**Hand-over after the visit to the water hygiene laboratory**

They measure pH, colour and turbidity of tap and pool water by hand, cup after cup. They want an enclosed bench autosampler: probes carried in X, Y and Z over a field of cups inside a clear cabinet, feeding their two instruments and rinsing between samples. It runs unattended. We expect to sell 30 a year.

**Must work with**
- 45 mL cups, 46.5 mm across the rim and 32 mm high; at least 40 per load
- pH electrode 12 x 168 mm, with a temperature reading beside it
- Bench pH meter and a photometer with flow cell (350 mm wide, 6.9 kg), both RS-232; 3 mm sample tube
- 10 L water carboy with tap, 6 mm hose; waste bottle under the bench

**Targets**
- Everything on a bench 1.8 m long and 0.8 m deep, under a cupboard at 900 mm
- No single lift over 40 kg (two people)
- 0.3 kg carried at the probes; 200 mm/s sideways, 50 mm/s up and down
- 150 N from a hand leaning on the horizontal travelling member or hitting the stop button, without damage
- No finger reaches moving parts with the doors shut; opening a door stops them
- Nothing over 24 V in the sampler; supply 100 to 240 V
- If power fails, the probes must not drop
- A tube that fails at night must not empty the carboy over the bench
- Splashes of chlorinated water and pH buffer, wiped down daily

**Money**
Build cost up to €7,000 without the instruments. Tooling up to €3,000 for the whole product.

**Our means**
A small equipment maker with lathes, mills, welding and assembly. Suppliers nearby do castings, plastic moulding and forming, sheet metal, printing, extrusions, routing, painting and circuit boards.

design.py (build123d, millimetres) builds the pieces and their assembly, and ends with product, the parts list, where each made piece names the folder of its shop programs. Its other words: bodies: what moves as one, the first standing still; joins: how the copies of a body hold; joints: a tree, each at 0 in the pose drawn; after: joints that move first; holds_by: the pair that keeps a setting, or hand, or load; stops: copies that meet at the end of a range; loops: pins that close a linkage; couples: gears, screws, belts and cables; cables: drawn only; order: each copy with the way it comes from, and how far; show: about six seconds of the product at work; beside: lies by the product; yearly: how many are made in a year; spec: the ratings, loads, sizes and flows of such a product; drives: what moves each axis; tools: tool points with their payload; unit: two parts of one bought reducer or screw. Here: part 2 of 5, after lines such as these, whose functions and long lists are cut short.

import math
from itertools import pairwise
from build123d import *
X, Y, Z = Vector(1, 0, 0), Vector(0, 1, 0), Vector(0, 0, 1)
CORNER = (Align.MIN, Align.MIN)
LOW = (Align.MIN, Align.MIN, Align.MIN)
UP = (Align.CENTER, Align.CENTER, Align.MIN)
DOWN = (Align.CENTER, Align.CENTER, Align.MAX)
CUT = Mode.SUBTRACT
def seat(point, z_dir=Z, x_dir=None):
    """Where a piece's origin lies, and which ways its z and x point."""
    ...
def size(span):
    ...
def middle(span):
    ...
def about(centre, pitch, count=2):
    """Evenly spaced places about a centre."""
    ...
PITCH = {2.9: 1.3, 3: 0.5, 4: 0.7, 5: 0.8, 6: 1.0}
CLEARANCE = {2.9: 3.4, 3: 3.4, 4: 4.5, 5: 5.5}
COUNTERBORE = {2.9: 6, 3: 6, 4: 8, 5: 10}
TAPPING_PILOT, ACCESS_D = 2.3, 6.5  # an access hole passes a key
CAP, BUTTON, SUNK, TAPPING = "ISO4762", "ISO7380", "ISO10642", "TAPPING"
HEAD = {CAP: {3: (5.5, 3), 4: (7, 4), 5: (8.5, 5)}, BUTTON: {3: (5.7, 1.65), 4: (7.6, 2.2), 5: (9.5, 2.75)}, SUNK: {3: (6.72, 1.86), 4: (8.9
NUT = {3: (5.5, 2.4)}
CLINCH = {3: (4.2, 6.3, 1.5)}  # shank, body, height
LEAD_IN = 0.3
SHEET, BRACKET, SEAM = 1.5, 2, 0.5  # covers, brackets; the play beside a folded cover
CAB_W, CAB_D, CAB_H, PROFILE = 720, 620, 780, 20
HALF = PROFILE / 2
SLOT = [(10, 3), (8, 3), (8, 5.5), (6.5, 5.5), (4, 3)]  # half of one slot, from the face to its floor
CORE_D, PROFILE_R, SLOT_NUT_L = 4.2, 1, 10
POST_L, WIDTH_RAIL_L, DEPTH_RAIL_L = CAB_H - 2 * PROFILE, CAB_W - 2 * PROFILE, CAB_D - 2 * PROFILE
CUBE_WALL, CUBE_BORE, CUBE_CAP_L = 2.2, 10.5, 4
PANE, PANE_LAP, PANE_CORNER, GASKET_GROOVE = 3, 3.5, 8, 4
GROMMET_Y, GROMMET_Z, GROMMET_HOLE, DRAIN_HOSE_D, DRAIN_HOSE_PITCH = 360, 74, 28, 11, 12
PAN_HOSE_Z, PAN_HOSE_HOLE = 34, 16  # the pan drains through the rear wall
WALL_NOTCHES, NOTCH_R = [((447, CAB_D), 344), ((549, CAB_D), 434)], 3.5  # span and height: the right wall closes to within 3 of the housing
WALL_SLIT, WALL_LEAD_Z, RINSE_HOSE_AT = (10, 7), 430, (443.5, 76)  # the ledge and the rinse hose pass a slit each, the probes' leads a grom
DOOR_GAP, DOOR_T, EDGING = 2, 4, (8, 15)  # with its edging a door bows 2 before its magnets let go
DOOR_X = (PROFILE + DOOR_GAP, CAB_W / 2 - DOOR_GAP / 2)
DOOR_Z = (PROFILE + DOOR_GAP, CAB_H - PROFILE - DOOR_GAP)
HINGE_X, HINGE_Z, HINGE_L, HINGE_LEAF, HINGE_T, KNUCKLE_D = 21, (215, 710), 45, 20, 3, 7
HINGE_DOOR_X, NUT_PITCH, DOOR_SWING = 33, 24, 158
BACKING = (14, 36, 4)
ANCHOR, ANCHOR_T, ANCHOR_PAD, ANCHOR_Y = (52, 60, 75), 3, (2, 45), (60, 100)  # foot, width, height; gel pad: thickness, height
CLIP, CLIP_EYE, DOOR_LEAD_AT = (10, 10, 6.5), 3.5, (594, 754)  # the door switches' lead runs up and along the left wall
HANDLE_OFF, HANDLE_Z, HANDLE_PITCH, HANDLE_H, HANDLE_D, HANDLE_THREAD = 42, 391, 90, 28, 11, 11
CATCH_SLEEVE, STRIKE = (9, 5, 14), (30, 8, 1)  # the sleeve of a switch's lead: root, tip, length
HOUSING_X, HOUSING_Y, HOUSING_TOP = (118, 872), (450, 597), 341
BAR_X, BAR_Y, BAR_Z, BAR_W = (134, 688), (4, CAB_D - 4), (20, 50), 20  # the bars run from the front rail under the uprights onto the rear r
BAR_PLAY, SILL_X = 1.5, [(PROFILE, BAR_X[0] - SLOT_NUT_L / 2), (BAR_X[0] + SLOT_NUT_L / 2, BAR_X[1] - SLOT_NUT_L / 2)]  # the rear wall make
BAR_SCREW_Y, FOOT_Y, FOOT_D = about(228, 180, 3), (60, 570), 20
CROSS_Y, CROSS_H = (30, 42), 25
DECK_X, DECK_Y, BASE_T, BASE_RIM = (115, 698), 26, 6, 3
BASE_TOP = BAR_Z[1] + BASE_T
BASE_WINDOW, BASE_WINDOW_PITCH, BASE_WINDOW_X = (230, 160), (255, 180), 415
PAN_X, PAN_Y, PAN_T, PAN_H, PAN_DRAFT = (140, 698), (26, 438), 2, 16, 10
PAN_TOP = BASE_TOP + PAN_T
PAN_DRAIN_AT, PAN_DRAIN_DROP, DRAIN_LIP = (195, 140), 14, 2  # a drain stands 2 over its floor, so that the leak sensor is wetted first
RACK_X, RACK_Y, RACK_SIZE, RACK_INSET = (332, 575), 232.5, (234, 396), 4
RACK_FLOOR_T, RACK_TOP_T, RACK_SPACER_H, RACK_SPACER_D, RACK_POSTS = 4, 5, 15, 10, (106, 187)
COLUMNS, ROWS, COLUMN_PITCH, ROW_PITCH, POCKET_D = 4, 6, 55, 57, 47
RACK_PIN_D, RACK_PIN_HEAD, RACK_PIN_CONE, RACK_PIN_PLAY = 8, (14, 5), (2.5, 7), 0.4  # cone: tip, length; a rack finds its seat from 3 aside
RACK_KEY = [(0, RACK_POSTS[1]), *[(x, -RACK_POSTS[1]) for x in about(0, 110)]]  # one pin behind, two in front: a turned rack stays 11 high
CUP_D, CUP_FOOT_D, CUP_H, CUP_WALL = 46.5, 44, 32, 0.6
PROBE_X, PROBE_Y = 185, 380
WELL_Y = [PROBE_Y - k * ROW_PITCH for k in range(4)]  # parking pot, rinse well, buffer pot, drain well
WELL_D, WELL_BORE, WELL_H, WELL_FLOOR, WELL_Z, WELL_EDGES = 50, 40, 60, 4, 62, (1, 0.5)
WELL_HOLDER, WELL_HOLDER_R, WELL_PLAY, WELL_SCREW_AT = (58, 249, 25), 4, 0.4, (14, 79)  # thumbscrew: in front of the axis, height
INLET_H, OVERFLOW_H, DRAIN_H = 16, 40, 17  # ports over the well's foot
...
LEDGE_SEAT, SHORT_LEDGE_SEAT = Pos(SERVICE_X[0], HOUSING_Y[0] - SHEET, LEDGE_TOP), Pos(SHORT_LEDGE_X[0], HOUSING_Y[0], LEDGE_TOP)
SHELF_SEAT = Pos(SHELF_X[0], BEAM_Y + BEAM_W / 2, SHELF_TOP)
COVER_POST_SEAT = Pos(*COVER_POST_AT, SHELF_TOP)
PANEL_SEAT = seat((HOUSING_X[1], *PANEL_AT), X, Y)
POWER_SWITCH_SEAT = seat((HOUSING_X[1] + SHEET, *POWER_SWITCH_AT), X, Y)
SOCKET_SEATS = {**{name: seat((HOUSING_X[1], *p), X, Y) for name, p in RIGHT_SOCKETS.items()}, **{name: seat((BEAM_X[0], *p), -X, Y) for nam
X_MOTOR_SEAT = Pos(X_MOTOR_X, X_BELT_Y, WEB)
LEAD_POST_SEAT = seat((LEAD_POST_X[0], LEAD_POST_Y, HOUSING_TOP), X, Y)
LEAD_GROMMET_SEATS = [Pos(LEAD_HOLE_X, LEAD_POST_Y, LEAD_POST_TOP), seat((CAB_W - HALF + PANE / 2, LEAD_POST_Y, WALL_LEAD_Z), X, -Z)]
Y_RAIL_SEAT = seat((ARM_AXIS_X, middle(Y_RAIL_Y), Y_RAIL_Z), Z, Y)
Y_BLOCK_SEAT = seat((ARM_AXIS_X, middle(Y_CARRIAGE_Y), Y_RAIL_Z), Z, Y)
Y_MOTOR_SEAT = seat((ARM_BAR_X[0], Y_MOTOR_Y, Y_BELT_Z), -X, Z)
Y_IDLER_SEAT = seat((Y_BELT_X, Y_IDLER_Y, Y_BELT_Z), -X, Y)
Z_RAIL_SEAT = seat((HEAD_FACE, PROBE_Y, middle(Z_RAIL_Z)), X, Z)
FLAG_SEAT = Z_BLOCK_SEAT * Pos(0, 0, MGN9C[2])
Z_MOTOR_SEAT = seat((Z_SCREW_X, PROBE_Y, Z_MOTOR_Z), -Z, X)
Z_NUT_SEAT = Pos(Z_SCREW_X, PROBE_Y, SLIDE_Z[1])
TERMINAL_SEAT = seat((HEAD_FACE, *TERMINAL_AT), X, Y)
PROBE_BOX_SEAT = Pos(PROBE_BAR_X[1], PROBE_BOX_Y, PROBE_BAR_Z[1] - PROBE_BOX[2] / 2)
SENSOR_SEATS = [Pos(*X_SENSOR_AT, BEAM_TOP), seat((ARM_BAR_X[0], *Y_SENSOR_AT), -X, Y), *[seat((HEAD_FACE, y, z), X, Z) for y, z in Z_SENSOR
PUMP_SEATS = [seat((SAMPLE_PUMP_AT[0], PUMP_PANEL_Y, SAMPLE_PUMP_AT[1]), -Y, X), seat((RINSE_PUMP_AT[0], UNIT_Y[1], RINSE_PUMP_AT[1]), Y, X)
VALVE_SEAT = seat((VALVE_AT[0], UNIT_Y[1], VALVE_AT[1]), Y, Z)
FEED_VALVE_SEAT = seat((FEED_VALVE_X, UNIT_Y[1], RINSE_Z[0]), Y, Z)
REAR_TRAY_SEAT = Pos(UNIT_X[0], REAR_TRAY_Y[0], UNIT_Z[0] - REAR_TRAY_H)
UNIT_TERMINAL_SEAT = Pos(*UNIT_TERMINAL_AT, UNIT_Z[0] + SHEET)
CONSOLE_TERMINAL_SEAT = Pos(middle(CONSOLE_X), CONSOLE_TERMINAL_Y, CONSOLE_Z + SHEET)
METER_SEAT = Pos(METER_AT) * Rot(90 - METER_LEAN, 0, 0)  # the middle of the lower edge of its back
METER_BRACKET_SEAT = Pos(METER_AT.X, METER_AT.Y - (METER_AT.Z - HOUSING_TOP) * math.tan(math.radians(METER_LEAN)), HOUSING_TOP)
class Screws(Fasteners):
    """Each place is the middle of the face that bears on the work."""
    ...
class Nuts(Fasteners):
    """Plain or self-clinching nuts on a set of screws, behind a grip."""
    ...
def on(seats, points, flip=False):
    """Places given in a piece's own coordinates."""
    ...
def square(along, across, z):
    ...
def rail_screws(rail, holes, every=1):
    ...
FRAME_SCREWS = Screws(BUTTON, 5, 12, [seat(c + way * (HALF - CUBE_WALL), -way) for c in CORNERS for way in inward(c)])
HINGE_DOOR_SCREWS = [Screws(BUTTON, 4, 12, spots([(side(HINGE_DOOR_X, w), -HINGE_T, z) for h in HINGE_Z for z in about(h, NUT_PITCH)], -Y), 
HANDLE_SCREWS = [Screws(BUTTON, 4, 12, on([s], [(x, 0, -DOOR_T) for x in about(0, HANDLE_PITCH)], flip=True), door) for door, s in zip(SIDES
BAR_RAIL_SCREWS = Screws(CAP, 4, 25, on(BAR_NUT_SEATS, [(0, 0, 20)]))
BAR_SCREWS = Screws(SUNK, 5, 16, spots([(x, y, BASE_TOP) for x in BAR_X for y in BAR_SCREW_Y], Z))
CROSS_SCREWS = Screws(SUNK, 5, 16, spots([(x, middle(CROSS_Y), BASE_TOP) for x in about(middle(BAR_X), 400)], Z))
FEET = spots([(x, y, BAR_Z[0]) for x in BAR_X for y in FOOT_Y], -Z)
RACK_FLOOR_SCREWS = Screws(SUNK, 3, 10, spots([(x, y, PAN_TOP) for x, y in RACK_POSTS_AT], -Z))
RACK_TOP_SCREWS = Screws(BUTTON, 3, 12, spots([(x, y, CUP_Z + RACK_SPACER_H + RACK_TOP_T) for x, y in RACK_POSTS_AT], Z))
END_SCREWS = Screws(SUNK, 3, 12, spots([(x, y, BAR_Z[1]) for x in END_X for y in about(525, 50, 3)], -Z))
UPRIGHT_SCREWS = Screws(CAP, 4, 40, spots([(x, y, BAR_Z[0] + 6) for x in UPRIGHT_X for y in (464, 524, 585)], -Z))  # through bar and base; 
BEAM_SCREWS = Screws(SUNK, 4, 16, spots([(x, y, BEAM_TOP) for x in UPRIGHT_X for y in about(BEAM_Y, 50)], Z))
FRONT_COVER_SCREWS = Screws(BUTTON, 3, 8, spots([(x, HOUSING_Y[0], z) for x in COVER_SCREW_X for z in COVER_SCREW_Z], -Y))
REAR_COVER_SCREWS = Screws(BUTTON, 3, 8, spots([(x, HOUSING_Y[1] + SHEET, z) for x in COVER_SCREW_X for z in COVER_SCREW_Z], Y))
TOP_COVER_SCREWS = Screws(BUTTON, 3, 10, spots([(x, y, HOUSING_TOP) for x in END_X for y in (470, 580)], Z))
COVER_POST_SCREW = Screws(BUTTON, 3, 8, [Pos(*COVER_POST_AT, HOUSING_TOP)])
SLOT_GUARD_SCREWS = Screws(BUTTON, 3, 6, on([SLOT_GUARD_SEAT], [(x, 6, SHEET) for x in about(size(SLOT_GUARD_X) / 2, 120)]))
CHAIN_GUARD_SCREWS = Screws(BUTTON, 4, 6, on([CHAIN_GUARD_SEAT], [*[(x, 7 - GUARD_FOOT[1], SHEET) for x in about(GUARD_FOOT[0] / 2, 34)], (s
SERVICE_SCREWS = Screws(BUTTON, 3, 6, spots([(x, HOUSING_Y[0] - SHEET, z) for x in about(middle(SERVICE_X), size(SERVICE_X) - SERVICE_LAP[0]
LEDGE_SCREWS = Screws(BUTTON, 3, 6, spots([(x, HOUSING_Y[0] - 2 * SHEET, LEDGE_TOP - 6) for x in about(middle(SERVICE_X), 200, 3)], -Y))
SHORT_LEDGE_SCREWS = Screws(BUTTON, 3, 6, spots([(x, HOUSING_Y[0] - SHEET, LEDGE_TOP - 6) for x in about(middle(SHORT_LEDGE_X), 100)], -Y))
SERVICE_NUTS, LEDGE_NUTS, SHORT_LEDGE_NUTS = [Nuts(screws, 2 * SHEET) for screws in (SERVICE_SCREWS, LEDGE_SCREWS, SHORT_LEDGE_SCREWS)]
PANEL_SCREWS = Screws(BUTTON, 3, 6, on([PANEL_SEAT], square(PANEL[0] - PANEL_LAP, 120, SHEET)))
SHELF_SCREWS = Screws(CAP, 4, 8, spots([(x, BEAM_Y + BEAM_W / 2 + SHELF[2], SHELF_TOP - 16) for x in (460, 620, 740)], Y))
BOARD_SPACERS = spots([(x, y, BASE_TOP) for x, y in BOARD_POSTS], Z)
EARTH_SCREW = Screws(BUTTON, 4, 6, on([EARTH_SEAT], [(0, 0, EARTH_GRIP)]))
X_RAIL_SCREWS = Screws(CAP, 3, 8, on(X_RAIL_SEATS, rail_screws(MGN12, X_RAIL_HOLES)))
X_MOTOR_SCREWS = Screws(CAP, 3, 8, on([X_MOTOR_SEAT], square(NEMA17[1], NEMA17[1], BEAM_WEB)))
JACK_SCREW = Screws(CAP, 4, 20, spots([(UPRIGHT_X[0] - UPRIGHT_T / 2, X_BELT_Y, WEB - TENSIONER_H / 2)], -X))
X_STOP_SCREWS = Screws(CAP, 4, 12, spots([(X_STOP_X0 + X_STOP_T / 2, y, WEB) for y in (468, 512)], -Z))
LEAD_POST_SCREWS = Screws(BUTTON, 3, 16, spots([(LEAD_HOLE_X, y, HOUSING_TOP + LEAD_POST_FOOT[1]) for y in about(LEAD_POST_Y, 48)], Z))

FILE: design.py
X_CLAMP_SCREWS = Screws(TAPPING, 2.9, 13, spots([(x, X_CLAMP_Y[1] - 3.7, X_CARRIAGE_TOP - 3.2) for x in about(X_CLAMP_X + CLAMP_L / 2, 12)], Z), "arm")
TABLE_SCREWS = Screws(CAP, 5, 25, spots([(x, y, TABLE_Z[1]) for x in X_BLOCK_X for y in RIB_Y], Z), "arm")
SENSOR_SCREWS = [Screws(CAP, 3, 8, on([s], [(x, 0, SENSOR_EAR) for x in about(0, SENSOR_HOLES)]), body) for s, body in zip(SENSOR_SEATS, ("frame", "arm", "head", "head"))]
X_FIXED_SCREWS = Screws(BUTTON, 3, 10, spots([X_CHAIN_START - X * k - Z * (CHAIN_PAD - 3) for k in FIXED_END_HOLES], Z))
X_FIXED_NUTS = Nuts(X_FIXED_SCREWS, 3 + SHELF[2], clinch=False)
X_MOVING_SCREWS = Screws(BUTTON, 3, 8, spots([X_CHAIN_END - X * MOVING_END_HOLE + Y * k - Z * (CHAIN_PAD - 3) for k in about(0, MOVING_END_PITCH)], Z), "arm")
X_MOVING_NUTS = Nuts(X_MOVING_SCREWS, 3 + BRACKET)
# Arm
ARM_BOLTS = Screws(SUNK, 5, 20, spots([(ARM_AXIS_X, y, TABLE_Z[0]) for y in ARM_BOLT_Y], -Z), "arm")
CHEEK_SCREWS = Screws(SUNK, 4, 20, spots([(TABLE_X[1] - CHEEK_T / 2, y, TABLE_Z[0]) for y in (465, 540)], -Z), "arm")
ROOT_FRONT_SCREWS = Screws(BUTTON, 3, 8, spots([(x, TABLE_Y[0] - SHEET, TABLE_EDGE_Z) for x in (105, 189)], -Y), "arm")
ROOT_TOP_SCREWS = Screws(BUTTON, 3, 8, spots([(TABLE_X[1] - CHEEK_T / 2, y, ROOT_TOP) for y in (480, 540)], Z), "arm")
X_BRACKET_SCREWS = Screws(BUTTON, 3, 8, spots([(x, TABLE_Y[1] + BRACKET, TABLE_EDGE_Z) for x in (105, 145, 189)], Y), "arm")
TAIL_SCREWS = Screws(BUTTON, 3, 16, spots([(x, TABLE_Y[1] + TAIL_T, TABLE_EDGE_Z) for x in (66, 82)], Y), "arm")
NOSE_SCREWS = Screws(CAP, 3, 12, spots([(ARM_BAR_X[0] - 6, ARM_BAR_Y[0] + 6, z) for z in about(middle(ARM_BAR_Z), 20)], -X), "arm")
ARM_COVER_SCREWS = Screws(BUTTON, 3, 6, spots([(ARM_X[0], y, ARM_SPACER_Z) for y in ARM_SPACER_Y], -X), "arm")
Y_RAIL_SCREWS = Screws(CAP, 3, 8, on([Y_RAIL_SEAT], rail_screws(MGN12, Y_RAIL_HOLES)), "arm")
Y_MOTOR_SCREWS = Screws(CAP, 3, 8, on([Y_MOTOR_SEAT], square(NEMA17[1], NEMA17[1], Y_PLATE_T)), "arm")
Y_PLATE_SCREWS = Screws(CAP, 4, 12, spots([(ARM_BAR_X[0] - Y_PLATE_T, y, Y_BELT_Z) for y in Y_PLATE_SCREW_Y], -X), "arm")
Y_IDLER_SCREW = Screws(BUTTON, 4, 30, on([Y_IDLER_SEAT], [(0, 0, Y_BELT_W - 0.5)]), "arm")
Y_STOP_SCREWS = Screws(BUTTON, 3, 25, spots([(x, Y_STOP_Y0 + Y_STOP_T / 2, ARM_LIP - 4) for x in about(ARM_AXIS_X, 11)], Z), "arm")
Y_FIXED_SCREWS = Screws(BUTTON, 3, 10, spots([Y_CHAIN_START + Y * k + Z * (CHAIN_PAD - 3) for k in FIXED_END_HOLES], -Z), "arm")
# Head
Y_BLOCK_SCREWS = Screws(CAP, 3, 6, on([Y_BLOCK_SEAT], square(*MGN12H[3:5], MGN12H[2] + Y_CARRIAGE_T - 3.2)), "head")
Y_CLAMP_SCREWS = Screws(TAPPING, 2.9, 13, spots([(middle(Y_CLAMP_X), y, Y_CARRIAGE_TOP) for y in about(middle((Y_CLAMP_Y, Y_CARRIAGE_Y[1])), 8)], Z), "head")
HEAD_SCREWS = Screws(CAP, 4, 14, spots([(middle(HEAD_PLATE_X), y, Y_CARRIAGE_TOP) for y in about(middle(Y_CARRIAGE_Y), 16, 3)], Z), "head")
Y_BRACKET_SCREWS = Screws(CAP, 3, 8, spots([(HEAD_PLATE_X[0] - BRACKET, y, Y_CHAIN_END.Z - CHAIN_PAD - 20) for y in (356, 404)], -X), "head")
Y_MOVING_SCREWS = Screws(BUTTON, 3, 8, spots([Y_CHAIN_END + Y * MOVING_END_HOLE + X * k - Z * (CHAIN_PAD - 3) for k in about(0, MOVING_END_PITCH)], Z), "head")
Y_MOVING_NUTS = Nuts(Y_MOVING_SCREWS, 3 + BRACKET)
SPLASH_SCREWS = Screws(CAP, 3, 14, spots([(HEAD_PLATE_X[0], y, HEAD_PLATE_Z[0] + SPLASH_T / 2) for y in about(PROBE_Y, 40)], -X), "head")
Z_RAIL_SCREWS = Screws(CAP, 3, 8, on([Z_RAIL_SEAT], rail_screws(MGN9, Z_RAIL_HOLES, 2)), "head")
Z_MOUNT_SCREWS = Screws(CAP, 4, 12, spots([(HEAD_PLATE_X[0] + 4.2, y, Z_MOUNT_Z0 + Z_MOUNT[2] / 2) for y in about(PROBE_Y, 28)], -X), "head")
Z_MOTOR_SCREWS = Screws(CAP, 3, 8, on([Z_MOTOR_SEAT], square(NEMA14[1], NEMA14[1], Z_MOUNT[2] - 3.2)), "head")
TERMINAL_SCREWS = Screws(CAP, 3, 10, on([TERMINAL_SEAT], [(x, 0, 4) for x in about(0, TERMINAL_HOLES)]), "head")
UPPER_FOOT_SCREWS, LOWER_FOOT_SCREWS = [Screws(BUTTON, 3, 8, spots([(HEAD_FACE + SHEET, c[1] - 9, z) for z in about(middle(c[2]), size(c[2]) - 50)], X), "head") for c in (UPPER_COVER, LOWER_COVER)]
UPPER_REAR_SCREWS, LOWER_REAR_SCREWS = [Screws(BUTTON, 3, 6, spots([(middle(HEAD_PLATE_X), HEAD_PLATE_Y[1] + SHEET, z) for z in heights], Y), "head") for heights in ((312, 368), (160, 250))]
UPPER_FRONT_SCREW = Screws(BUTTON, 3, 6, spots([(HEAD_FACE + 15, UPPER_COVER[1], Z_MOUNT_Z0 + Z_MOUNT[2] / 2)], -Y), "head")
CAP_SCREWS = Screws(TAPPING, 2.9, 13, spots([(UPPER_COVER[0], y, Y_CARRIAGE_TOP - CAP_SPIGOT / 2) for y in (372, 402)], X), "head")
Z_BLOCK_SCREWS = Screws(CAP, 3, 8, on([FLAG_SEAT], square(*MGN9C[3:5], SHEET + SLIDE_BACK - 2.3)), "slide")
Z_NUT_SCREWS = Screws(BUTTON, 3, 10, on([Z_NUT_SEAT], [(x, 0, Z_NUT_FLANGE[1]) for x in about(0, Z_NUT_HOLES)]), "slide")
TONGUE_SCREWS = Screws(CAP, 3, 12, spots([(PROBE_BAR_X[1] - 3.2, y, SLIDE_Z[1] - TONGUE_T / 2) for y in about(PROBE_Y, 14)], X), "slide")
HOLDER_SCREWS, GUIDE_SCREWS = [Screws(CAP, 3, 10, spots([(PROBE_BAR_X[0] + 4.2, y, middle(z)) for y in HOLDER_SCREW_Y], -X), "slide") for z in (HOLDER_Z, GUIDE_Z)]
PROBE_BOX_SCREWS = Screws(CAP, 3, 10, spots([(PROBE_BAR_X[0] + 3.2, PROBE_BOX_Y, z) for z in about(PROBE_BOX_SEAT.position.Z, PROBE_BOX_HOLES)], -X), "slide")
# Pump unit, console and meter
HOOD_SCREWS = Screws(BUTTON, 3, 6, [seat((x, y, UNIT_Z[0] + HOOD_HEM + HOOD_LAP / 2), X * w) for x, w in zip(UNIT_X, (-1, 1)) for y in about(middle(UNIT_Y), 240)])
HOOD_NUTS = Nuts(HOOD_SCREWS, 2 * SHEET)
BEZEL_SCREWS = Screws(BUTTON, 3, 6, spots([(x, UNIT_Y[0] + 12, UNIT_Z[1]) for x in about(UNIT_MID, 100)], Z))
BEZEL_NUTS = Nuts(BEZEL_SCREWS, 2 * SHEET)
UNIT_REAR_SCREWS = Screws(BUTTON, 3, 6, spots([(x, UNIT_Y[1] - 12, UNIT_Z[1]) for x in about(UNIT_MID, 100)], Z))
UNIT_REAR_NUTS = Nuts(UNIT_REAR_SCREWS, 2 * SHEET)
PUMP_PANEL_SCREWS = Screws(BUTTON, 3, 6, spots([(x, PUMP_PANEL_Y + 28, UNIT_Z[1]) for x in about(UNIT_MID, 60)], Z))
PUMP_PANEL_NUTS = Nuts(PUMP_PANEL_SCREWS, 2 * SHEET)
PUMP_SCREWS = [Screws(BUTTON, 3, 8, on([s], [(x, 0, 4) for x in about(0, PUMP_EARS)])) for s in PUMP_SEATS]
PUMP_NUTS = [Nuts(screws, 4 + SHEET) for screws in PUMP_SCREWS]
VALVE_SCREWS = Screws(BUTTON, 3, 6, on([VALVE_SEAT, FEED_VALVE_SEAT], [(x, 0, 2) for x in about(0, VALVE_EARS)]))
VALVE_NUTS = Nuts(VALVE_SCREWS, 2 + SHEET)
UNIT_TERMINAL_SCREWS, CONSOLE_TERMINAL_SCREWS = [Screws(BUTTON, 3, 8, on([s], [(x, 0, 4) for x in about(0, TERMINAL_HOLES)])) for s in (UNIT_TERMINAL_SEAT, CONSOLE_TERMINAL_SEAT)]
UNIT_TERMINAL_NUTS, CONSOLE_TERMINAL_NUTS = [Nuts(screws, 4 + SHEET) for screws in (UNIT_TERMINAL_SCREWS, CONSOLE_TERMINAL_SCREWS)]
REAR_TRAY_SCREWS = Screws(BUTTON, 3, 16, on([REAR_TRAY_SEAT], [(x, REAR_TRAY_LIP / 2, 0) for x in about(size(UNIT_X) / 2, 70)], flip=True))
REAR_TRAY_NUTS = Nuts(REAR_TRAY_SCREWS, REAR_TRAY_H + SHEET)
CONSOLE_SCREWS = Screws(BUTTON, 3, 6, [seat((x, y, CONSOLE_Z + 10), Y * w) for y, w in zip(CONSOLE_Y, (-1, 1)) for x in about(middle(CONSOLE_X), 96)])
CONSOLE_NUTS = Nuts(CONSOLE_SCREWS, 2 * SHEET)
METER_SCREWS = Screws(BUTTON, 4, 8, on([METER_SEAT], [(x, METER_HOLES[1], -BRACKET) for x in about(0, METER_HOLES[0])], flip=True))
METER_FOOT_SCREWS = Screws(BUTTON, 4, 6, on([METER_BRACKET_SEAT], [(x, METER_BRACKET[2] - 8, BRACKET) for x in about(0, 60)]))


# ---------------------------------------------------------------- Features
def local(at, places):
    return Locations(*[at.inverse() * p for p in places])


def block(xs, ys, zs, mode=Mode.ADD):
    with Locations((xs[0], ys[0], zs[0])):
        Box(size(xs), size(ys), size(zs), align=LOW, mode=mode)


def rod(start, way, d, length, mode=Mode.ADD):
    with Locations(seat(start, way)):
        Cylinder(d / 2, length, align=UP, mode=mode)


def bore(at, places, d, depth):
    """Holes with a lead-in, from places on the surface."""
    with local(at, places):
        Cylinder(d / 2, depth, align=DOWN, mode=CUT)
        Cone(d / 2, d / 2 + LEAD_IN, LEAD_IN, align=DOWN, mode=CUT)


def clear(at, *sets, sunk=False):
    """Clearance holes for screws, with their countersinks; sunk: counterbores too."""
    for screws in sets:
        with local(at, screws.places):
            Cylinder(CLEARANCE[screws.d] / 2, screws.length, align=DOWN, mode=CUT)
            if screws.standard == SUNK:
                across, height = HEAD[SUNK][screws.d]
                Cone(screws.d / 2, across / 2, height, align=DOWN, mode=CUT)
            if sunk:
                Cylinder(COUNTERBORE[screws.d] / 2, 40, align=UP, mode=CUT)


def thread(at, places, d, length, through=False):
    """Tapped holes: the thread runs two pitches past the tip, the core hole three more."""
    with local(at, places):
        Cylinder(d / 2, length + (8 if through else 2 * PITCH[d]), align=DOWN, mode=CUT)
        if not through:
            Cylinder((d - PITCH[d]) / 2, length + 5 * PITCH[d], align=DOWN, mode=CUT)


def tap(at, *sets, through=False):
    for screws in sets:
        thread(at, screws.places, screws.d, screws.length, through)


def pilot(at, screws):
    """Holes in plastic for screws that cut their own thread."""
    with local(at, screws.places):
        Cylinder(TAPPING_PILOT / 2, screws.length + 1, align=DOWN, mode=CUT)


def access(at, *sets):
    """Holes through a plate that lies over screws."""
    for screws in sets:
        with local(at, screws.places):
            Cylinder(ACCESS_D / 2, 40, align=UP, mode=CUT)


def clinch(at, *sets):
    """Holes for the shanks of self-clinching nuts."""
    for nuts in sets:
        with local(at, nuts.places):
            Cylinder(CLINCH[nuts.d][0] / 2, 2 * BRACKET + 1, mode=CUT)


def bent(line, t=SHEET):
    """The section of a sheet that lies left of a line; every bend has an inner radius of one thickness."""
    face = [Vector(*p) for p in line]
    ways = [(b - a).normalized() for a, b in pairwise(face)]
    lefts = [Vector(-w.Y, w.X) for w in ways]
    back = [p + (m + n) * t / (1 + m.dot(n)) for p, m, n in zip(face, [lefts[0], *lefts], [*lefts, lefts[-1]])]
    with BuildSketch() as section:
        Polygon(*face, *reversed(back), align=None)
        for p, q, before, after in zip(face[1:], back[1:], ways, ways[1:]):
            outer, inner = (p, q) if before.cross(after).Z > 0 else (q, p)
            fillet(section.vertices().sort_by_distance(outer)[0], 2 * t)
            fillet(section.vertices().sort_by_distance(inner)[0], t)
    return section.sketch


def fold(line, axis, span, t=SHEET):
    """Bent sheet along an axis. The line is in y and z along X, in x and z along Y, in x and y along Z."""
    plane = Plane.YZ if axis == X else Plane.XZ if axis == Y else Plane.XY
    extrude(Pos(axis * span[0]) * (plane * bent(line, t)), size(span), dir=axis)


def barb(at, inside, length):
    """A spigot for a soft tube of this bore; its ridge is a fifth larger, and 0.7 at least."""
    with Locations(at):
        Cylinder(inside / 2, length / 2, align=UP)
        with Locations((0, 0, length / 2)):
            Cone(max(1.2 * inside, inside + 0.7) / 2, 0.45 * inside, length / 2, align=UP)


def corners(sketch, *points):
    return [sketch.vertices().sort_by_distance(p)[0] for p in points]


# ---------------------------------------------------------------- Cabinet
def profile_outline():
    """Corners of the 20 x 20 slot 6 profile, once round."""
    quarter = [*[(u, -v) for u, v in SLOT], *reversed(SLOT), (HALF, HALF)]
    return [tuple(Vector(*p).rotate(Axis.Z, 90 * k))[:2] for k in range(4) for p in quarter]


def make_profile(length):
    with BuildPart() as bar:
        with BuildSketch() as section:
            Polygon(*profile_outline(), align=None)
            fillet(corners(section, *[p[:2] for p in square(PROFILE, PROFILE, 0)]), PROFILE_R)
            Circle(CORE_D / 2, mode=CUT)
        extrude(amount=length)
        thread(Location(), [seat((0, 0, -CUBE_WALL), -Z), seat((0, 0, length + CUBE_WALL))], FRAME_SCREWS.d, FRAME_SCREWS.length)
    return bar.part


def make_post():
    return make_profile(POST_L)


def make_width_rail():
    return make_profile(WIDTH_RAIL_L)


def make_depth_rail():
    return make_profile(DEPTH_RAIL_L)


def make_corner_cube():
    with BuildPart() as cube:
        Box(PROFILE, PROFILE, PROFILE)
        chamfer(cube.edges(), 0.5)
        for way in (X, Y, Z):
            rod(-way * HALF, way, CUBE_BORE, PROFILE - CUBE_WALL, CUT)
            rod(-way * HALF, way, CLEARANCE[5], PROFILE, CUT)
    return cube.part


def make_cube_cap():
    with BuildPart() as cap:
        Cylinder(CUBE_BORE / 2, CUBE_CAP_L, align=DOWN)
        chamfer(cap.edges().filter_by(GeomType.CIRCLE), LEAD_IN)
    return cap.part


def make_gasket(length):
    floor, mouth = SLOT[-1]
    with BuildPart() as strip:
        block((floor, HALF), (-mouth, mouth), (0, length))
        block((HALF - GASKET_GROOVE, HALF), (-PANE / 2, PANE / 2), (0, length), CUT)
    return strip.part


def pane(width, height):
    """A pane for an opening; its corners clear the cubes."""
    with BuildSketch() as outline:
        Rectangle(width + 2 * PANE_LAP, height + 2 * PANE_LAP)
        chamfer(outline.vertices(), PANE_CORNER)
    return outline.sketch

def make_left_wall():
    with BuildPart() as wall:
        extrude(pane(DEPTH_RAIL_L, POST_L), PANE)
        with Locations((GROMMET_Y - CAB_D / 2, GROMMET_Z - CAB_H / 2, PANE)):
            Hole(GROMMET_HOLE / 2)
    return wall.part


def make_right_wall():
    with BuildPart() as wall:
        with BuildSketch() as outline:
            add(pane(DEPTH_RAIL_L, POST_L))
            for span, height in WALL_NOTCHES:
                with Locations((span[0] - CAB_D / 2, -CAB_H / 2)):
                    Rectangle(size(span), height, align=CORNER, mode=CUT)
            fillet([v for v in outline.vertices() if abs(v.X) < DEPTH_RAIL_L / 2 - PANE_CORNER and abs(v.Y) < POST_L / 2], NOTCH_R)
            with Locations(*[(WALL_NOTCHES[0][0][0] - CAB_D / 2, z - CAB_H / 2) for z in (RINSE_HOSE_AT[1], LEDGE_TOP - SHEET / 2)]):
                SlotOverall(2 * WALL_SLIT[0], WALL_SLIT[1], mode=CUT)
            with Locations((LEAD_POST_Y - CAB_D / 2, WALL_LEAD_Z - CAB_H / 2)):
                Circle(LEAD_HOLE_D / 2, mode=CUT)
        extrude(amount=PANE)
    return wall.part


def make_rear_wall():
    with BuildPart() as wall:
        extrude(pane(WIDTH_RAIL_L, POST_L), PANE)
        with local(REAR_WALL_SEAT, [DRAIN_GROMMET_SEAT]):
            Cylinder(PAN_HOSE_HOLE / 2, PANE, mode=CUT)
        with BuildSketch():
            for xs in (about(BAR_X[0], BAR_W), (BAR_X[1] - BAR_W / 2, CAB_W)):  # the right notch takes the corner
                with Locations((middle(xs) - CAB_W / 2, -CAB_H / 2)):
                    RectangleRounded(size(xs) + 2 * BAR_PLAY, 2 * (BAR_Z[1] + BAR_PLAY), NOTCH_R)
        extrude(amount=PANE, mode=CUT)
    return wall.part


def make_roof():
    with BuildPart() as roof:
        extrude(pane(WIDTH_RAIL_L, DEPTH_RAIL_L), PANE)
    return roof.part


def make_door():
    with BuildPart() as door:
        Box(size(DOOR_X), size(DOOR_Z), DOOR_T, align=LOW)
        clear(DOOR_SEATS[0], HINGE_DOOR_SCREWS[0], HANDLE_SCREWS[0])
    return door.part


def make_door_edging():
    """A bar on edge, bonded to the outside of the free edge with foam tape."""
    with BuildPart() as edging:
        Box(*EDGING, size(DOOR_Z), align=UP)
    return edging.part


def make_hinge_leaf(fixed):
    """One leaf of a butt hinge, about its pin; the fixed one has the outer knuckles and the pin."""
    way, knuckle, r = -1 if fixed else 1, HINGE_L / 3, KNUCKLE_D / 2
    holes = HALF - HINGE_X if fixed else HINGE_DOOR_X - HINGE_X
    with BuildPart() as leaf:
        block(sorted((way * (r + 0.3), way * HINGE_LEAF)), (r - HINGE_T, r), (-HINGE_L / 2, HINGE_L / 2))
        fillet(leaf.edges().filter_by(Axis.Y).group_by(Axis.X)[0 if fixed else -1], 3)
        for span in [(-HINGE_L / 2, -knuckle / 2), (knuckle / 2, HINGE_L / 2)] if fixed else [(0.1 - knuckle / 2, knuckle / 2 - 0.1)]:
            rod((0, 0, span[0]), Z, KNUCKLE_D, size(span))
            block(sorted((way * 1, way * KNUCKLE_D)), (r - HINGE_T, r), span)
        rod((0, 0, -knuckle / 2), Z, 3 if fixed else 3.1, knuckle, Mode.ADD if fixed else CUT)
        for z in about(0, NUT_PITCH):
            rod((holes, 0, z), Y, CLEARANCE[4], KNUCKLE_D, CUT)
    return leaf.part


def make_backing_plate():
    with BuildPart() as plate:
        with BuildSketch():
            RectangleRounded(*BACKING[:2], 2)
        extrude(amount=BACKING[2])
        with Locations(*[(0, y, BACKING[2]) for y in about(0, NUT_PITCH)]):
            Hole(HINGE_DOOR_SCREWS[0].d / 2)
    return plate.part


def make_slot_nut(holes):
    """M4 sliding nut for slot 6; its origin lies in the profile's face."""
    half = [(2.8, -0.6), (2.8, -2), (5.3, -2), (5.3, -3.3), (3, -5.6)]
    length = NUT_PITCH * (holes - 1) + SLOT_NUT_L
    with BuildPart() as nut:
        with BuildSketch(Plane.YZ):
            Polygon(*half, *[(-u, v) for u, v in reversed(half)], align=None)
        extrude(amount=length / 2, both=True)
        with GridLocations(NUT_PITCH, 0, holes, 1):
            Hole(4 / 2)
    return nut.part


def make_handle():
    with BuildPart() as handle:
        with BuildLine(Plane.XZ) as bow:
            FilletPolyline(*[(x * HANDLE_PITCH / 2, z * (HANDLE_H - HANDLE_D / 2)) for x, z in ((-1, 0), (-1, 1), (1, 1), (1, 0))], radius=HANDLE_D)
        with BuildSketch(Plane(origin=(-HANDLE_PITCH / 2, 0, 0))):
            Circle(HANDLE_D / 2)
        sweep(path=bow.line)
        for x in about(0, HANDLE_PITCH):
            rod((x, 0, 0), Z, 4, HANDLE_THREAD, CUT)
    return handle.part


def make_catch(length, height, depth, pitch, sleeve=None):
    with BuildPart() as catch:
        with BuildSketch():
            with Locations((0, DOOR_T + STRIKE[2] - HALF)):
                RectangleRounded(length, depth, 3, align=(Align.CENTER, Align.MIN))
        extrude(amount=height)
        if sleeve:
            with Locations(seat((length / 2 + sleeve[2], 0, depth / 2), X)):
                Cone(sleeve[0] / 2, sleeve[1] / 2, sleeve[2] + 3, align=DOWN)
        with Locations(*[(x, 0, height) for x in about(0, pitch)]):
            Hole(CLEARANCE[4] / 2)
    return catch.part


def make_pad(length, width, height):
    with BuildPart() as pad:
        Box(length, width, height, align=UP)
    return pad.part


def make_grommet(hole, inside, wall, places=(0,)):
    with BuildPart() as grommet:
        Cylinder(hole / 2 + 3, wall + 5)
        fillet(grommet.edges().filter_by(GeomType.CIRCLE), 1.5)
        rod((0, 0, wall / 2), -Z, hole + 6, wall + 3, CUT)
        Cylinder(hole / 2, wall)
        with Locations((0, 0, -wall / 2)):
            Cone(hole / 2 - 0.5, hole / 2 + 0.8, 2.5, align=DOWN)  # the lip that snaps through
        with Locations(*[(x, 0, 0) for x in places]):
            Cylinder(inside / 2, wall + 5, mode=CUT)
    return grommet.part


def make_bench_anchor():
    """An angle with gel pads, one on the bench and one on the machine's side at x = 0."""
    foot, width, height = ANCHOR
    pad, across = ANCHOR_PAD[0], (-width / 2, width / 2)
    with BuildPart() as anchor:
        block((pad, foot), across, (0, pad + ANCHOR_T))
        block((pad, pad + ANCHOR_T), across, (0, height))
        fillet([*anchor.edges().filter_by(Axis.Z).group_by(Axis.X)[-1], *anchor.edges().filter_by(Axis.X).group_by(Axis.Z)[-1]], 4)
        block((0, pad), across, (pad + ANCHOR_T, pad + ANCHOR_T + ANCHOR_PAD[1]))
    return anchor.part


def make_cable_clip():
    with BuildPart() as clip:
        Box(*CLIP[:2], 1.2, align=UP)
        Box(CLIP[0] / 2, CLIP[1] - 4, CLIP[2], align=UP)
        rod((-CLIP[0] / 2, 0, CLIP_EYE), X, 3, CLIP[0], CUT)
    return clip.part


# ---------------------------------------------------------------- Base, pan, racks and wells
def make_side_bar():
    at = BAR_SEATS[0]
    with BuildPart() as bar:
        block((-BAR_W / 2, BAR_W / 2), (0, size(BAR_Y)), (0, size(BAR_Z)))
        clear(at, BAR_RAIL_SCREWS, UPRIGHT_SCREWS, sunk=True)
        tap(at, BAR_SCREWS)
        thread(at, FEET, 4, 8)
    return bar.part


def make_cross_bar():
    with BuildPart() as bar:
        Box(size(BAR_X) - BAR_W - 1, size(CROSS_Y), CROSS_H, align=DOWN)
        tap(CROSS_SEAT, CROSS_SCREWS)
    return bar.part


def make_levelling_foot():
    with BuildPart() as foot:
        Cone(FOOT_D / 2, FOOT_D / 2 - 1.5, BAR_Z[0], align=UP)
        Cylinder(4 / 2, 8, align=DOWN)
    return foot.part


def make_base_plate():
    at = BASE_SEAT
    deck, step, rear, length = size(DECK_X), HOUSING_Y[0] - DECK_Y, HOUSING_Y[1] - DECK_Y, HOUSING_X[1] + BASE_RIM - DECK_X[0]
    with BuildPart() as plate:
        with BuildSketch() as outline:
            Polygon((0, 0), (deck, 0), (deck, step), (length, step), (length, rear), (0, rear), align=None)
            fillet(outline.vertices(), 3)
            with Locations((BASE_WINDOW_X - DECK_X[0], RACK_Y - DECK_Y)), GridLocations(*BASE_WINDOW_PITCH, 2, 2):
                RectangleRounded(*BASE_WINDOW, 12, mode=CUT)
        extrude(amount=BASE_T)
        clear(at, BAR_SCREWS, CROSS_SCREWS, END_SCREWS, UPRIGHT_SCREWS)
        tap(at, EARTH_SCREW, through=True)
        thread(at, BOARD_SPACERS, 3, BASE_T, through=True)
        with local(at, RACK_PINS):
            Cylinder((RACK_PIN_HEAD[0] + RACK_PIN_PLAY) / 2, BASE_T, align=DOWN, mode=CUT)
    return plate.part


def pan_form(xs, ys, rim, inset, height):
    """The outside of a pan that has these spans at its rim, or with an inset of its wall its inside."""
    lean = math.tan(math.radians(PAN_DRAFT))
    shrink = 2 * ((rim - inset) * lean + inset / math.cos(math.radians(PAN_DRAFT)))
    with BuildPart() as form:
        with BuildSketch(Plane.XY.offset(inset)):
            RectangleRounded(size(xs) - shrink, size(ys) - shrink, 8 - inset)
        extrude(amount=height - inset, taper=-PAN_DRAFT)
        fillet(form.edges().group_by(Axis.Z)[0], 2 * PAN_T - inset)
    return form.part


def make_pan(at, xs, ys, rim, *holes):
    """holes: the places and the diameter of each kind of part that is cemented through the floor."""
    with BuildPart() as pan:
        add(pan_form(xs, ys, rim, 0, rim))
        add(pan_form(xs, ys, rim, PAN_T, rim + 1), mode=CUT)
        for places, d in holes:
            with local(at, places):
                Cylinder(d / 2 + 0.1, 2 * rim, mode=CUT)
    return pan.part


def make_drip_pan():
    return make_pan(PAN_SEAT, PAN_X, PAN_Y, PAN_H, (RACK_PINS, RACK_PIN_D), ([PAN_DRAIN_SEAT], DRAIN_SPIGOT[0]))


def make_rack_pin():
    """z = 0 is the pan's underside, to which its head is cemented all round; the head sets the pan in the base plate."""
    shank = PAN_T + RACK_FLOOR_T
    with BuildPart() as pin:
        Cylinder(RACK_PIN_HEAD[0] / 2, RACK_PIN_HEAD[1], align=DOWN)
        Cylinder(RACK_PIN_D / 2, shank, align=UP)
        with Locations((0, 0, shank)):
            Cone(RACK_PIN_D / 2, RACK_PIN_CONE[0] / 2, RACK_PIN_CONE[1], align=UP)
    return pin.part


def make_pan_drain():
    """An elbow toward +y; z = 0 is the pan's underside, to which its flange is cemented."""
    d, inside = DRAIN_SPIGOT
    with BuildPart() as elbow:
        rod((0, 0, PAN_T + DRAIN_LIP), -Z, d, PAN_T + DRAIN_LIP + PAN_DRAIN_DROP + d / 2)
        rod((0, 0, 0), -Z, d + 8, 2)
        barb(seat((0, 0, -PAN_DRAIN_DROP), Y), inside + 1, 2 * d)
        rod((0, 0, PAN_T + DRAIN_LIP), -Z, inside, PAN_T + DRAIN_LIP + PAN_DRAIN_DROP + inside / 2, CUT)
        rod((0, 0, -PAN_DRAIN_DROP), Y, inside - 1, 2 * d, CUT)
    return elbow.part


def make_rack_floor():
    with BuildPart() as plate:
        with BuildSketch():
            RectangleRounded(*[v - 2 * RACK_INSET for v in RACK_SIZE], 5)
        extrude(amount=RACK_FLOOR_T)
        clear(RACK_FLOOR_SEATS[0], RACK_FLOOR_SCREWS)
        with Locations(*spots([(x, y, 0) for x, y in RACK_KEY], -Z)):
            CounterSinkHole((RACK_PIN_D + RACK_PIN_PLAY) / 2, RACK_PIN_D / 2 + 1.2, counter_sink_angle=90)
    return plate.part


def make_rack_top():
    with BuildPart() as plate:
        with BuildSketch():
            RectangleRounded(*RACK_SIZE, 4)
            with GridLocations(COLUMN_PITCH, ROW_PITCH, COLUMNS, ROWS):
                Circle(POCKET_D / 2, mode=CUT)
        extrude(amount=RACK_TOP_T)
        clear(RACK_TOP_SEATS[0], RACK_TOP_SCREWS)
    return plate.part


def make_sleeve(d, length, inside):
    with BuildPart() as sleeve:
        Cylinder(d / 2, length, align=UP)
        chamfer(sleeve.edges().filter_by(GeomType.CIRCLE), LEAD_IN)
        Hole(inside / 2)
    return sleeve.part


def make_rack_spacer():
    return make_sleeve(RACK_SPACER_D, RACK_SPACER_H, RACK_TOP_SCREWS.d)


def make_cup():
    with BuildPart() as cup:
        Cone(CUP_FOOT_D / 2, CUP_D / 2, CUP_H, align=UP)
        with Locations((0, 0, CUP_WALL)):
            Cone(CUP_FOOT_D / 2 - CUP_WALL, CUP_D / 2 - CUP_WALL, CUP_H - CUP_WALL, align=UP, mode=CUT)
    return cup.part


def make_well_holder():
    """Each plumbed well is keyed by its barb in a slot, and clamped by a thumbscrew."""
    at, (width, length, height) = WELL_HOLDER_SEAT, WELL_HOLDER
    with BuildPart() as holder:
        with BuildSketch():
            RectangleRounded(width, length, WELL_HOLDER_R)
        extrude(amount=height)
        bore(at, spots([(PROBE_X, y, PAN_TOP + height) for y in WELL_Y], Z), WELL_D + WELL_PLAY, PAN_TOP + height - WELL_Z)
        for y, across, z in WELL_KEYS:
            block((-width / 2, 0), about(y - at.position.Y, across), (z - across / 2 - PAN_TOP, height), CUT)
        with local(at, WELL_SCREW_SEATS):
            Cylinder(THUMBSCREW[0] / 2, 2 * THUMBSCREW[1], mode=CUT)
    return holder.part


def make_pot(ports=()):
    """A turned pot; ports: height and diameter of each hole in its left side."""
    with BuildPart() as pot:
        Cylinder(WELL_D / 2, WELL_H, align=UP)
        with Locations((0, 0, WELL_H)):
            Hole(WELL_BORE / 2, WELL_H - WELL_FLOOR)
        fillet(pot.edges().filter_by(GeomType.CIRCLE).group_by(Axis.Z)[1], 0.4)
        chamfer(pot.edges().filter_by(GeomType.CIRCLE).group_by(Axis.Z)[-1], WELL_EDGES[0])
        chamfer(pot.edges().filter_by(GeomType.CIRCLE).group_by(Axis.Z)[0], WELL_EDGES[1])
        for height, d in ports:
            rod((0, 0, height), -X, d, WELL_D, CUT)
    return pot.part


def make_rinse_well():
    return make_pot([(INLET_H, INLET_SPIGOT[0]), (OVERFLOW_H, DRAIN_SPIGOT[0])])


def make_drain_well():
    return make_pot([(DRAIN_H, DRAIN_SPIGOT[0])])


def make_barb(d, inside):
    """A hose spigot; its collar is welded all round to the well's wall."""
    with BuildPart() as spigot:
        Cylinder(d / 2 - 0.02, (WELL_D - WELL_BORE) / 2, align=DOWN)
        Cylinder(d / 2 + 1, 3, align=UP)
        Cylinder(inside / 2 + 0.7, 12, align=UP)
        with Locations((0, 0, 8)):
            Cone(inside / 2 + 1.3, inside / 2 + 0.7, 4, align=UP)
        Hole(inside / 2)
    return spigot.part


# ---------------------------------------------------------------- Rear housing
def make_end_plate(right):
    at = END_SEATS[right]
    with BuildPart() as plate:
        Box(HOUSING_Y[1] - FRONT, TOP_UNDER - BASE_TOP, END_T, align=LOW)
        tap(at, END_SCREWS, FRONT_COVER_SCREWS, REAR_COVER_SCREWS, TOP_COVER_SCREWS)
        if right:
            with BuildSketch():
                with Locations((PANEL_AT[0] - FRONT, PANEL_AT[1] - BASE_TOP)):
                    RectangleRounded(*[v - 2 * PANEL_LAP for v in PANEL], 6)
            extrude(amount=END_T, mode=CUT)
            tap(at, PANEL_SCREWS, through=True)
        else:
            with local(at, [SOCKET_SEATS[name] for name in LEFT_SOCKETS]):
                Cylinder(SOCKET_D / 2 + 0.1, END_T, align=UP, mode=CUT)
            with local(at, JACK_SCREW.places):
                Cylinder(8 / 2, 20, align=UP, mode=CUT)  # the key reaches the belt's jack screw
    return plate.part


def make_left_end_plate():
    return make_end_plate(False)


def make_right_end_plate():
    return make_end_plate(True)


def make_connector_panel():
    with BuildPart() as panel:
        with BuildSketch():
            RectangleRounded(*PANEL, 4)
        extrude(amount=SHEET)
        with local(PANEL_SEAT, [SOCKET_SEATS[name] for name in RIGHT_SOCKETS]):
            Cylinder(SOCKET_D / 2 + 0.1, SHEET, align=UP, mode=CUT)
        with local(PANEL_SEAT, [POWER_SWITCH_SEAT]):
            Box(*ROCKER_HOLE, SHEET, align=DOWN, mode=CUT)
        clear(PANEL_SEAT, PANEL_SCREWS)
    return panel.part


def make_upright():
    at = UPRIGHT_SEATS[1]
    depth, shoulder, centre = HOUSING_Y[1] - FRONT, UPRIGHT_SHOULDER - BASE_TOP, BEAM_Y - FRONT
    with BuildPart() as plate:
        with BuildSketch() as outline:
            Rectangle(depth, shoulder, align=CORNER)
            with Locations((centre, 0)):
                Rectangle(UPRIGHT_HEAD, WEB - BASE_TOP, align=(Align.CENTER, Align.MIN))
            fillet(corners(outline, *[(x, shoulder) for x in about(centre, UPRIGHT_HEAD)]), 4.5)
            with Locations((depth / 2, shoulder / 2)):
                RectangleRounded(*UPRIGHT_WINDOW, 12, mode=CUT)
        extrude(amount=UPRIGHT_T)
        tap(at, UPRIGHT_SCREWS, BEAM_SCREWS, FRONT_COVER_SCREWS, REAR_COVER_SCREWS)
        clear(UPRIGHT_SEATS[0], JACK_SCREW)
    return plate.part


def make_x_beam():
    """A box section. The seats and the shoulders of both rails are milled in one set-up, and each rail is pushed against its shoulder."""
    at, length = BEAM_SEAT, size(BEAM_X)
    with BuildPart() as beam:
        with BuildSketch(Plane.YZ):
            Rectangle(BEAM_W, BEAM_TOP - BEAM_UNDER, align=(Align.CENTER, Align.MAX))
            with Locations((0, -BEAM_WEB)):
                Rectangle(BEAM_W - 2 * BEAM_WALL, BEAM_H - 2 * BEAM_WALL, align=(Align.CENTER, Align.MAX), mode=CUT)
        extrude(amount=length)
        for way in (-1, 1):
            block((0, X_RAIL_X[1] - BEAM_X[0]), sorted((way * X_DATUM, way * (X_DATUM - DATUM_W))), (0, DATUM_H))
        with BuildSketch(Plane.XY.offset(BEAM_UNDER - BEAM_TOP)):
            with Locations(*[(x - BEAM_X[0] + way * length / 2, 0) for x, way in zip(BEAM_NOTCH_X, (-1, 1))]):
                RectangleRounded(length, BEAM_NOTCH_W, BEAM_NOTCH_R)
        extrude(amount=BEAM_WALL, mode=CUT)
        with BuildSketch():
            with Locations((X_IDLER_X - BEAM_X[0], X_BELT_Y - BEAM_Y)):
                SlotCenterToCenter(TENSION_SLOT, CLEARANCE[4])
        extrude(amount=-BEAM_WEB, mode=CUT)
        bore(at, [X_MOTOR_SEAT * Pos(0, 0, BEAM_WEB)], PILOT_D + 0.2, BEAM_WEB)  # NEMA 17
        bore(at, [SENSOR_SEATS[0]], X_SENSOR_HOLE, BEAM_WEB)
        clear(at, BEAM_SCREWS, X_MOTOR_SCREWS, X_STOP_SCREWS)
        tap(at, X_RAIL_SCREWS, SENSOR_SCREWS[0], SHELF_SCREWS, SLOT_GUARD_SCREWS, through=True)
    return beam.part


def make_front_cover():
    with BuildPart() as cover:
        with BuildSketch():
            Rectangle(size(HOUSING_X), BEAM_UNDER - SEAM - BASE_TOP, align=CORNER)
            with Locations((middle(SERVICE_X) - HOUSING_X[0], middle(SERVICE_Z) - BASE_TOP)):
                RectangleRounded(size(SERVICE_X) - 2 * SERVICE_LAP[0], size(SERVICE_Z) - 2 * SERVICE_LAP[1], 6, mode=CUT)
        extrude(amount=SHEET)
        clear(FRONT_COVER_SEAT, FRONT_COVER_SCREWS)
        clinch(FRONT_COVER_SEAT, SERVICE_NUTS, SHORT_LEDGE_NUTS)
    return cover.part


def make_service_cover():
    """It lifts out through the doors, and lays open the fuse, the drivers and every plug on the board; front and rear cover stay on."""
    with BuildPart() as cover:
        with BuildSketch():
            RectangleRounded(size(SERVICE_X), size(SERVICE_Z), 3)
        extrude(amount=SHEET)
        clear(SERVICE_SEAT, SERVICE_SCREWS)
        clinch(SERVICE_SEAT, LEDGE_NUTS)
    return cover.part


def make_rear_cover():
    with BuildPart() as cover:
        with BuildSketch() as outline:
            Rectangle(size(HOUSING_X), HOUSING_TOP - BASE_TOP, align=CORNER)
            Rectangle(UPSTAND_X - HOUSING_X[0], UPSTAND_TOP - BASE_TOP, align=CORNER)
            fillet(outline.vertices().group_by(Axis.Y)[-1], 5)
            with Locations((GUARD_X[0] - HOUSING_X[0], 0)):
                Rectangle(size(GUARD_X), GUARD_TOP - BASE_TOP, align=CORNER)  # the back of the chain guard
            fillet(outline.vertices().group_by(Axis.Y)[-1], 2 * SHEET)
            with Locations(*[(x - HOUSING_X[0], z - BASE_TOP) for x in VENT_X for z in VENT_Z]), GridLocations(VENT_PITCH, 0, 9, 1):
                SlotOverall(VENT[1], VENT[0], rotation=90, mode=CUT)
        extrude(amount=SHEET)
        clear(REAR_COVER_SEAT, REAR_COVER_SCREWS)
    return cover.part


def make_top_cover():
    at, depth = TOP_COVER_SEAT, size(HOUSING_Y)
    with BuildPart() as cover:
        with BuildSketch() as outline:
            Rectangle(size(HOUSING_X), depth, align=CORNER)
            for xs, ys in ((CHAIN_NOTCH_X, (CHAIN_NOTCH_Y, HOUSING_Y[1])), (RIB_NOTCH_X, (HOUSING_Y[0], RIB_NOTCH_Y)), (RIB_NOTCH_X, RIB_SLOT_Y)):
                with Locations((xs[0] - HOUSING_X[0], ys[0] - HOUSING_Y[0])):
                    Rectangle(size(xs), size(ys), align=CORNER, mode=CUT)
            fillet([v for v in outline.vertices() if 1 < v.Y < depth - 1], 3)
            with Locations((X_IDLER_X - HOUSING_X[0], X_BELT_Y - HOUSING_Y[0])):
                SlotCenterToCenter(TENSION_SLOT, ACCESS_D, mode=CUT)
        extrude(amount=TOP_T)
        clear(at, TOP_COVER_SCREWS, COVER_POST_SCREW, LEAD_POST_SCREWS)
        tap(at, METER_FOOT_SCREWS, CHAIN_GUARD_SCREWS, through=True)
        access(at, X_CLAMP_SCREWS, X_MOTOR_SCREWS)  # belt and motor are changed with the arm in place
    return cover.part


def make_slot_guard():
    with BuildPart() as guard:
        Box(size(SLOT_GUARD_X), size(SLOT_GUARD_Z), SHEET, align=LOW)
        fillet(guard.edges().filter_by(Axis.Z).group_by(Axis.Y)[0], 2)
        clear(SLOT_GUARD_SEAT, SLOT_GUARD_SCREWS)
    return guard.part


def make_chain_guard():
    length, depth, height, relief = size(GUARD_X), HOUSING_Y[1] - SEAM - GUARD_Y, GUARD_TOP - HOUSING_TOP, 3 * SHEET
    with BuildPart() as guard:
        fold([(depth, height), (0, height), (0, relief)], X, (0, length - relief))
        fold([(0, height / 2), (0, SHEET), (-GUARD_FOOT[1], SHEET)], X, (0, GUARD_FOOT[0]))
        fold([(length / 2, 0), (length, 0), (length, depth)], Z, (relief, height - relief))
        fold([(length - SHEET, height / 2), (length - SHEET, 0), (length + GUARD_FOOT[1], 0)], Y, (2 * relief, depth))
        clear(CHAIN_GUARD_SEAT, CHAIN_GUARD_SCREWS)
    return guard.part


def make_angle(at, span, screws):
    with BuildPart() as ledge:
        with BuildSketch(Plane.YZ):
            Rectangle(LEDGE, SHEET, align=(Align.MAX, Align.MAX))
            Rectangle(SHEET, LEDGE, align=(Align.MAX, Align.MAX))
        extrude(amount=size(span))
        clear(at, screws)
    return ledge.part


def make_ledge():
    return make_angle(LEDGE_SEAT, SERVICE_X, LEDGE_SCREWS)


def make_short_ledge():
    return make_angle(SHORT_LEDGE_SEAT, SHORT_LEDGE_X, SHORT_LEDGE_SCREWS)


def make_chain_shelf():
    width, height, wall = SHELF
    with BuildPart() as shelf:
        with BuildSketch(Plane.YZ):
            Rectangle(width, wall, align=(Align.MIN, Align.MAX))
            Rectangle(wall, height, align=(Align.MIN, Align.MAX))
        extrude(amount=size(SHELF_X))
        clear(SHELF_SEAT, SHELF_SCREWS, X_FIXED_SCREWS)
        thread(SHELF_SEAT, [COVER_POST_SEAT], 3, wall, through=True)
    return shelf.part


def make_lead_post():
    height = LEAD_POST_TOP - HOUSING_TOP
    with BuildPart() as post:
        with BuildSketch() as outline:
            Rectangle(*LEAD_POST_FOOT, align=(Align.CENTER, Align.MIN))
            Rectangle(LEAD_POST_W, height, align=(Align.CENTER, Align.MIN))
            fillet(corners(outline, *[(x, y) for x in about(0, LEAD_POST_W) for y in (LEAD_POST_FOOT[1], height)]), 4.5)
            with Locations((0, height / 2)):
                RectangleRounded(*LEAD_WINDOW, 4.5, mode=CUT)
        extrude(amount=size(LEAD_POST_X))
        bore(LEAD_POST_SEAT, LEAD_GROMMET_SEATS[:1], LEAD_HOLE_D, height / 2)
        clear(LEAD_POST_SEAT, LEAD_POST_SCREWS)
    return post.part

def make_split_grommet():
    """It is slit from its side to each hole, and opens over the leads."""
    with BuildPart() as grommet:
        Cylinder(LEAD_HOLE_D / 2 + 0.1, 10, align=DOWN)
        chamfer(grommet.edges().group_by(Axis.Z)[0], 0.8)
        Cylinder(LEAD_HOLE_D / 2 + 2, 2, align=UP)
        for y in about(0, LEAD_PITCH):
            rod((0, y, 2), -Z, LEAD_D, 12, CUT)
            block((0, LEAD_HOLE_D), about(y, 0.3), (-10, 2), CUT)
    return grommet.part


def make_controller_board():
    with BuildPart() as board:
        with BuildSketch():
            Rectangle(*BOARD[:2])
            with GridLocations(BOARD_HOLES[0] / 2, BOARD_HOLES[1], 3, 2):
                Circle(3.2 / 2, mode=CUT)
        extrude(amount=BOARD[2])
    return board.part


def make_supply():
    with BuildPart() as supply:
        Box(*SUPPLY, align=UP)
        fillet(supply.edges().filter_by(Axis.Y), 5)
        for way in (-Y, Y):
            rod(Z * SUPPLY[2] / 2, way, 12, SUPPLY[1] / 2 + 10)  # the sleeves of its leads
    return supply.part


def make_panel_socket():
    """z = 0 is the panel's inner face. It comes with its lead and the plug for the board, so no plug passes a hole; its contacts are left off."""
    with BuildPart() as socket:
        with BuildSketch():
            RegularPolygon(SOCKET_NUT[0] / 2, 6, major_radius=False)
        extrude(amount=-4)
        Cylinder(PLUG_D / 2 + 0.5, SOCKET_BACK, align=DOWN)
        Cylinder(SOCKET_D / 2, SOCKET_L, align=UP)
        rod((0, 0, SOCKET_L), -Z, PLUG_D, PLUG_THREAD + 2, CUT)
    return socket.part


def make_plug(d, length):
    """Moulded onto its lead; z = 0 is the socket's mouth."""
    with BuildPart() as plug:
        Cylinder(d / 2, PLUG_THREAD, align=DOWN)
        Cylinder(d / 2 + 1.5, d, align=UP)
        Cylinder(d / 2 + 1, length - 10, align=UP)
        with Locations((0, 0, length)):
            Cone(d / 2 + 1, d / 3, 10, align=DOWN)
    return plug.part


def make_gland(lead):
    """Its dome nut squeezes the insert onto a lead of this diameter."""
    with BuildPart() as gland:
        Cylinder(GLAND_D / 2, 8, align=DOWN)
        with BuildSketch():
            RegularPolygon(GLAND_HEX[0] / 2, 6, major_radius=False)
        extrude(amount=GLAND_HEX[1])
        Cylinder(GLAND_D / 2, GLAND_H, align=UP)
        rod((0, 0, 5.5), Z, 16.7, 11.5)
        with Locations((0, 0, GLAND_H)):
            Cone(16 / 2, GLAND_D / 2, 5, align=DOWN)
        Hole(lead / 2)
    return gland.part


def make_hex_spacer(length):
    """M3 spacer, male at its foot and female at its top."""
    with BuildPart() as spacer:
        with BuildSketch():
            RegularPolygon(NUT[3][0] / 2, 6, major_radius=False)
        extrude(amount=length)
        Cylinder(3 / 2, 6, align=DOWN)
        rod((0, 0, length), -Z, 3, 6, CUT)
    return spacer.part


def make_earth_lug():
    with BuildPart() as lug:
        Cylinder(8 / 2, LUG_T, align=UP)
        block((0, 9), (-2, 2), (0, LUG_T))
        block((7, LUG_L), (-2, 2), (0, 4))
        Hole(4.3 / 2)
    return lug.part


def make_toothed_washer():
    # Its teeth are left off
    with BuildPart() as washer:
        Cylinder(LOCK_WASHER[0] / 2, LOCK_WASHER[2], align=UP)
        Hole(LOCK_WASHER[1] / 2)
    return washer.part


# ---------------------------------------------------------------- Bought guides and drives
def make_rail(rail, length, holes):
    width, height, pitch, sunk = rail
    with BuildPart() as bar:
        Box(length, width, height, align=UP)
        with Locations(*[(0, y, height - 2.5) for y in about(0, width)]):
            Box(length, 2, 2, mode=CUT)  # ball tracks
        with Locations((0, 0, height)), GridLocations(pitch, 0, holes, 1):
            CounterBoreHole(3.5 / 2, 6 / 2, sunk)
    return bar.part


def make_ball_block(rail, kind):
    length, width, top, along, across, deep = kind
    with BuildPart() as saddle:
        block((-length / 2, length / 2), (-width / 2, width / 2), (rail[1] - 5, top))
        chamfer(saddle.edges().filter_by(Axis.Y).group_by(Axis.Z)[-1], 0.5)
        Box(length, rail[0] + 0.1, rail[1] + 0.05, align=UP, mode=CUT)
        with Locations(*[(0, y, rail[1] - 2.5) for y in about(0, rail[0])]):
            Box(length, 1.9, 1.9)
        with Locations(*square(along, across, top)):
            Hole(3 / 2, deep)
    return saddle.part


def make_stepper(nema, length, shaft=SHAFT_D):
    """The stator and its end bells; the flange is at z = 0 and the socket toward -y."""
    frame, holes = nema
    with BuildPart() as motor:
        Box(frame, frame, length, align=DOWN)
        chamfer(motor.edges().filter_by(Axis.Z), 4)
        Cylinder(PILOT_D / 2, 2, align=UP)
        block((-8, 8), (-frame / 2 - 5, 0), (-length, 8 - length))
        rod((0, 0, 7 - length), Z, frame / 2 + 1, length - 14, CUT)
        rod((0, 0, 2 - length), Z, shaft + 0.06, length, CUT)
        with Locations(*square(holes, holes, 0)):
            Cylinder(3 / 2, 5, align=DOWN, mode=CUT)
    return motor.part


def make_rotor(nema, length, shaft=SHAFT_D, reach=SHAFT_L):
    with BuildPart() as rotor:
        rod((0, 0, 2.5 - length), Z, shaft, length - 2.5 + reach)
        chamfer(rotor.edges().group_by(Axis.Z)[-1], 0.4)
        rod((0, 0, 7.1 - length), Z, nema[0] / 2, length - 14.2)
        if shaft == SHAFT_D:
            block((shaft / 2 - 0.5, shaft), (-shaft, shaft), (4, reach), CUT)  # the flat for the set screw
    return rotor.part


def pulley_screw(width):
    """The set screw of a pulley, on the shaft's flat."""
    return seat((SHAFT_D / 2 - 0.5 + 5, 0, width + 4.5), X)


def make_pulley(width):
    """GT2, 20 teeth; z = 0 is the belt's edge, and the hub is on the other side."""
    with BuildPart() as pulley:
        with BuildSketch(Plane.XY.offset(-0.3)):
            Circle(PULLEY_D / 2)
            with PolarLocations(PULLEY_D / 2 - 0.2, PULLEY_TEETH):
                Circle(0.56, mode=CUT)
        extrude(amount=width + 0.6)
        rod((0, 0, -0.3), -Z, FLANGE_D, 0.7)
        rod((0, 0, width + 0.3), Z, FLANGE_D, 7.2)
        Hole(SHAFT_D / 2)
        rod((0, 0, pulley_screw(width).position.Z), X, 3, FLANGE_D, CUT)
    return pulley.part
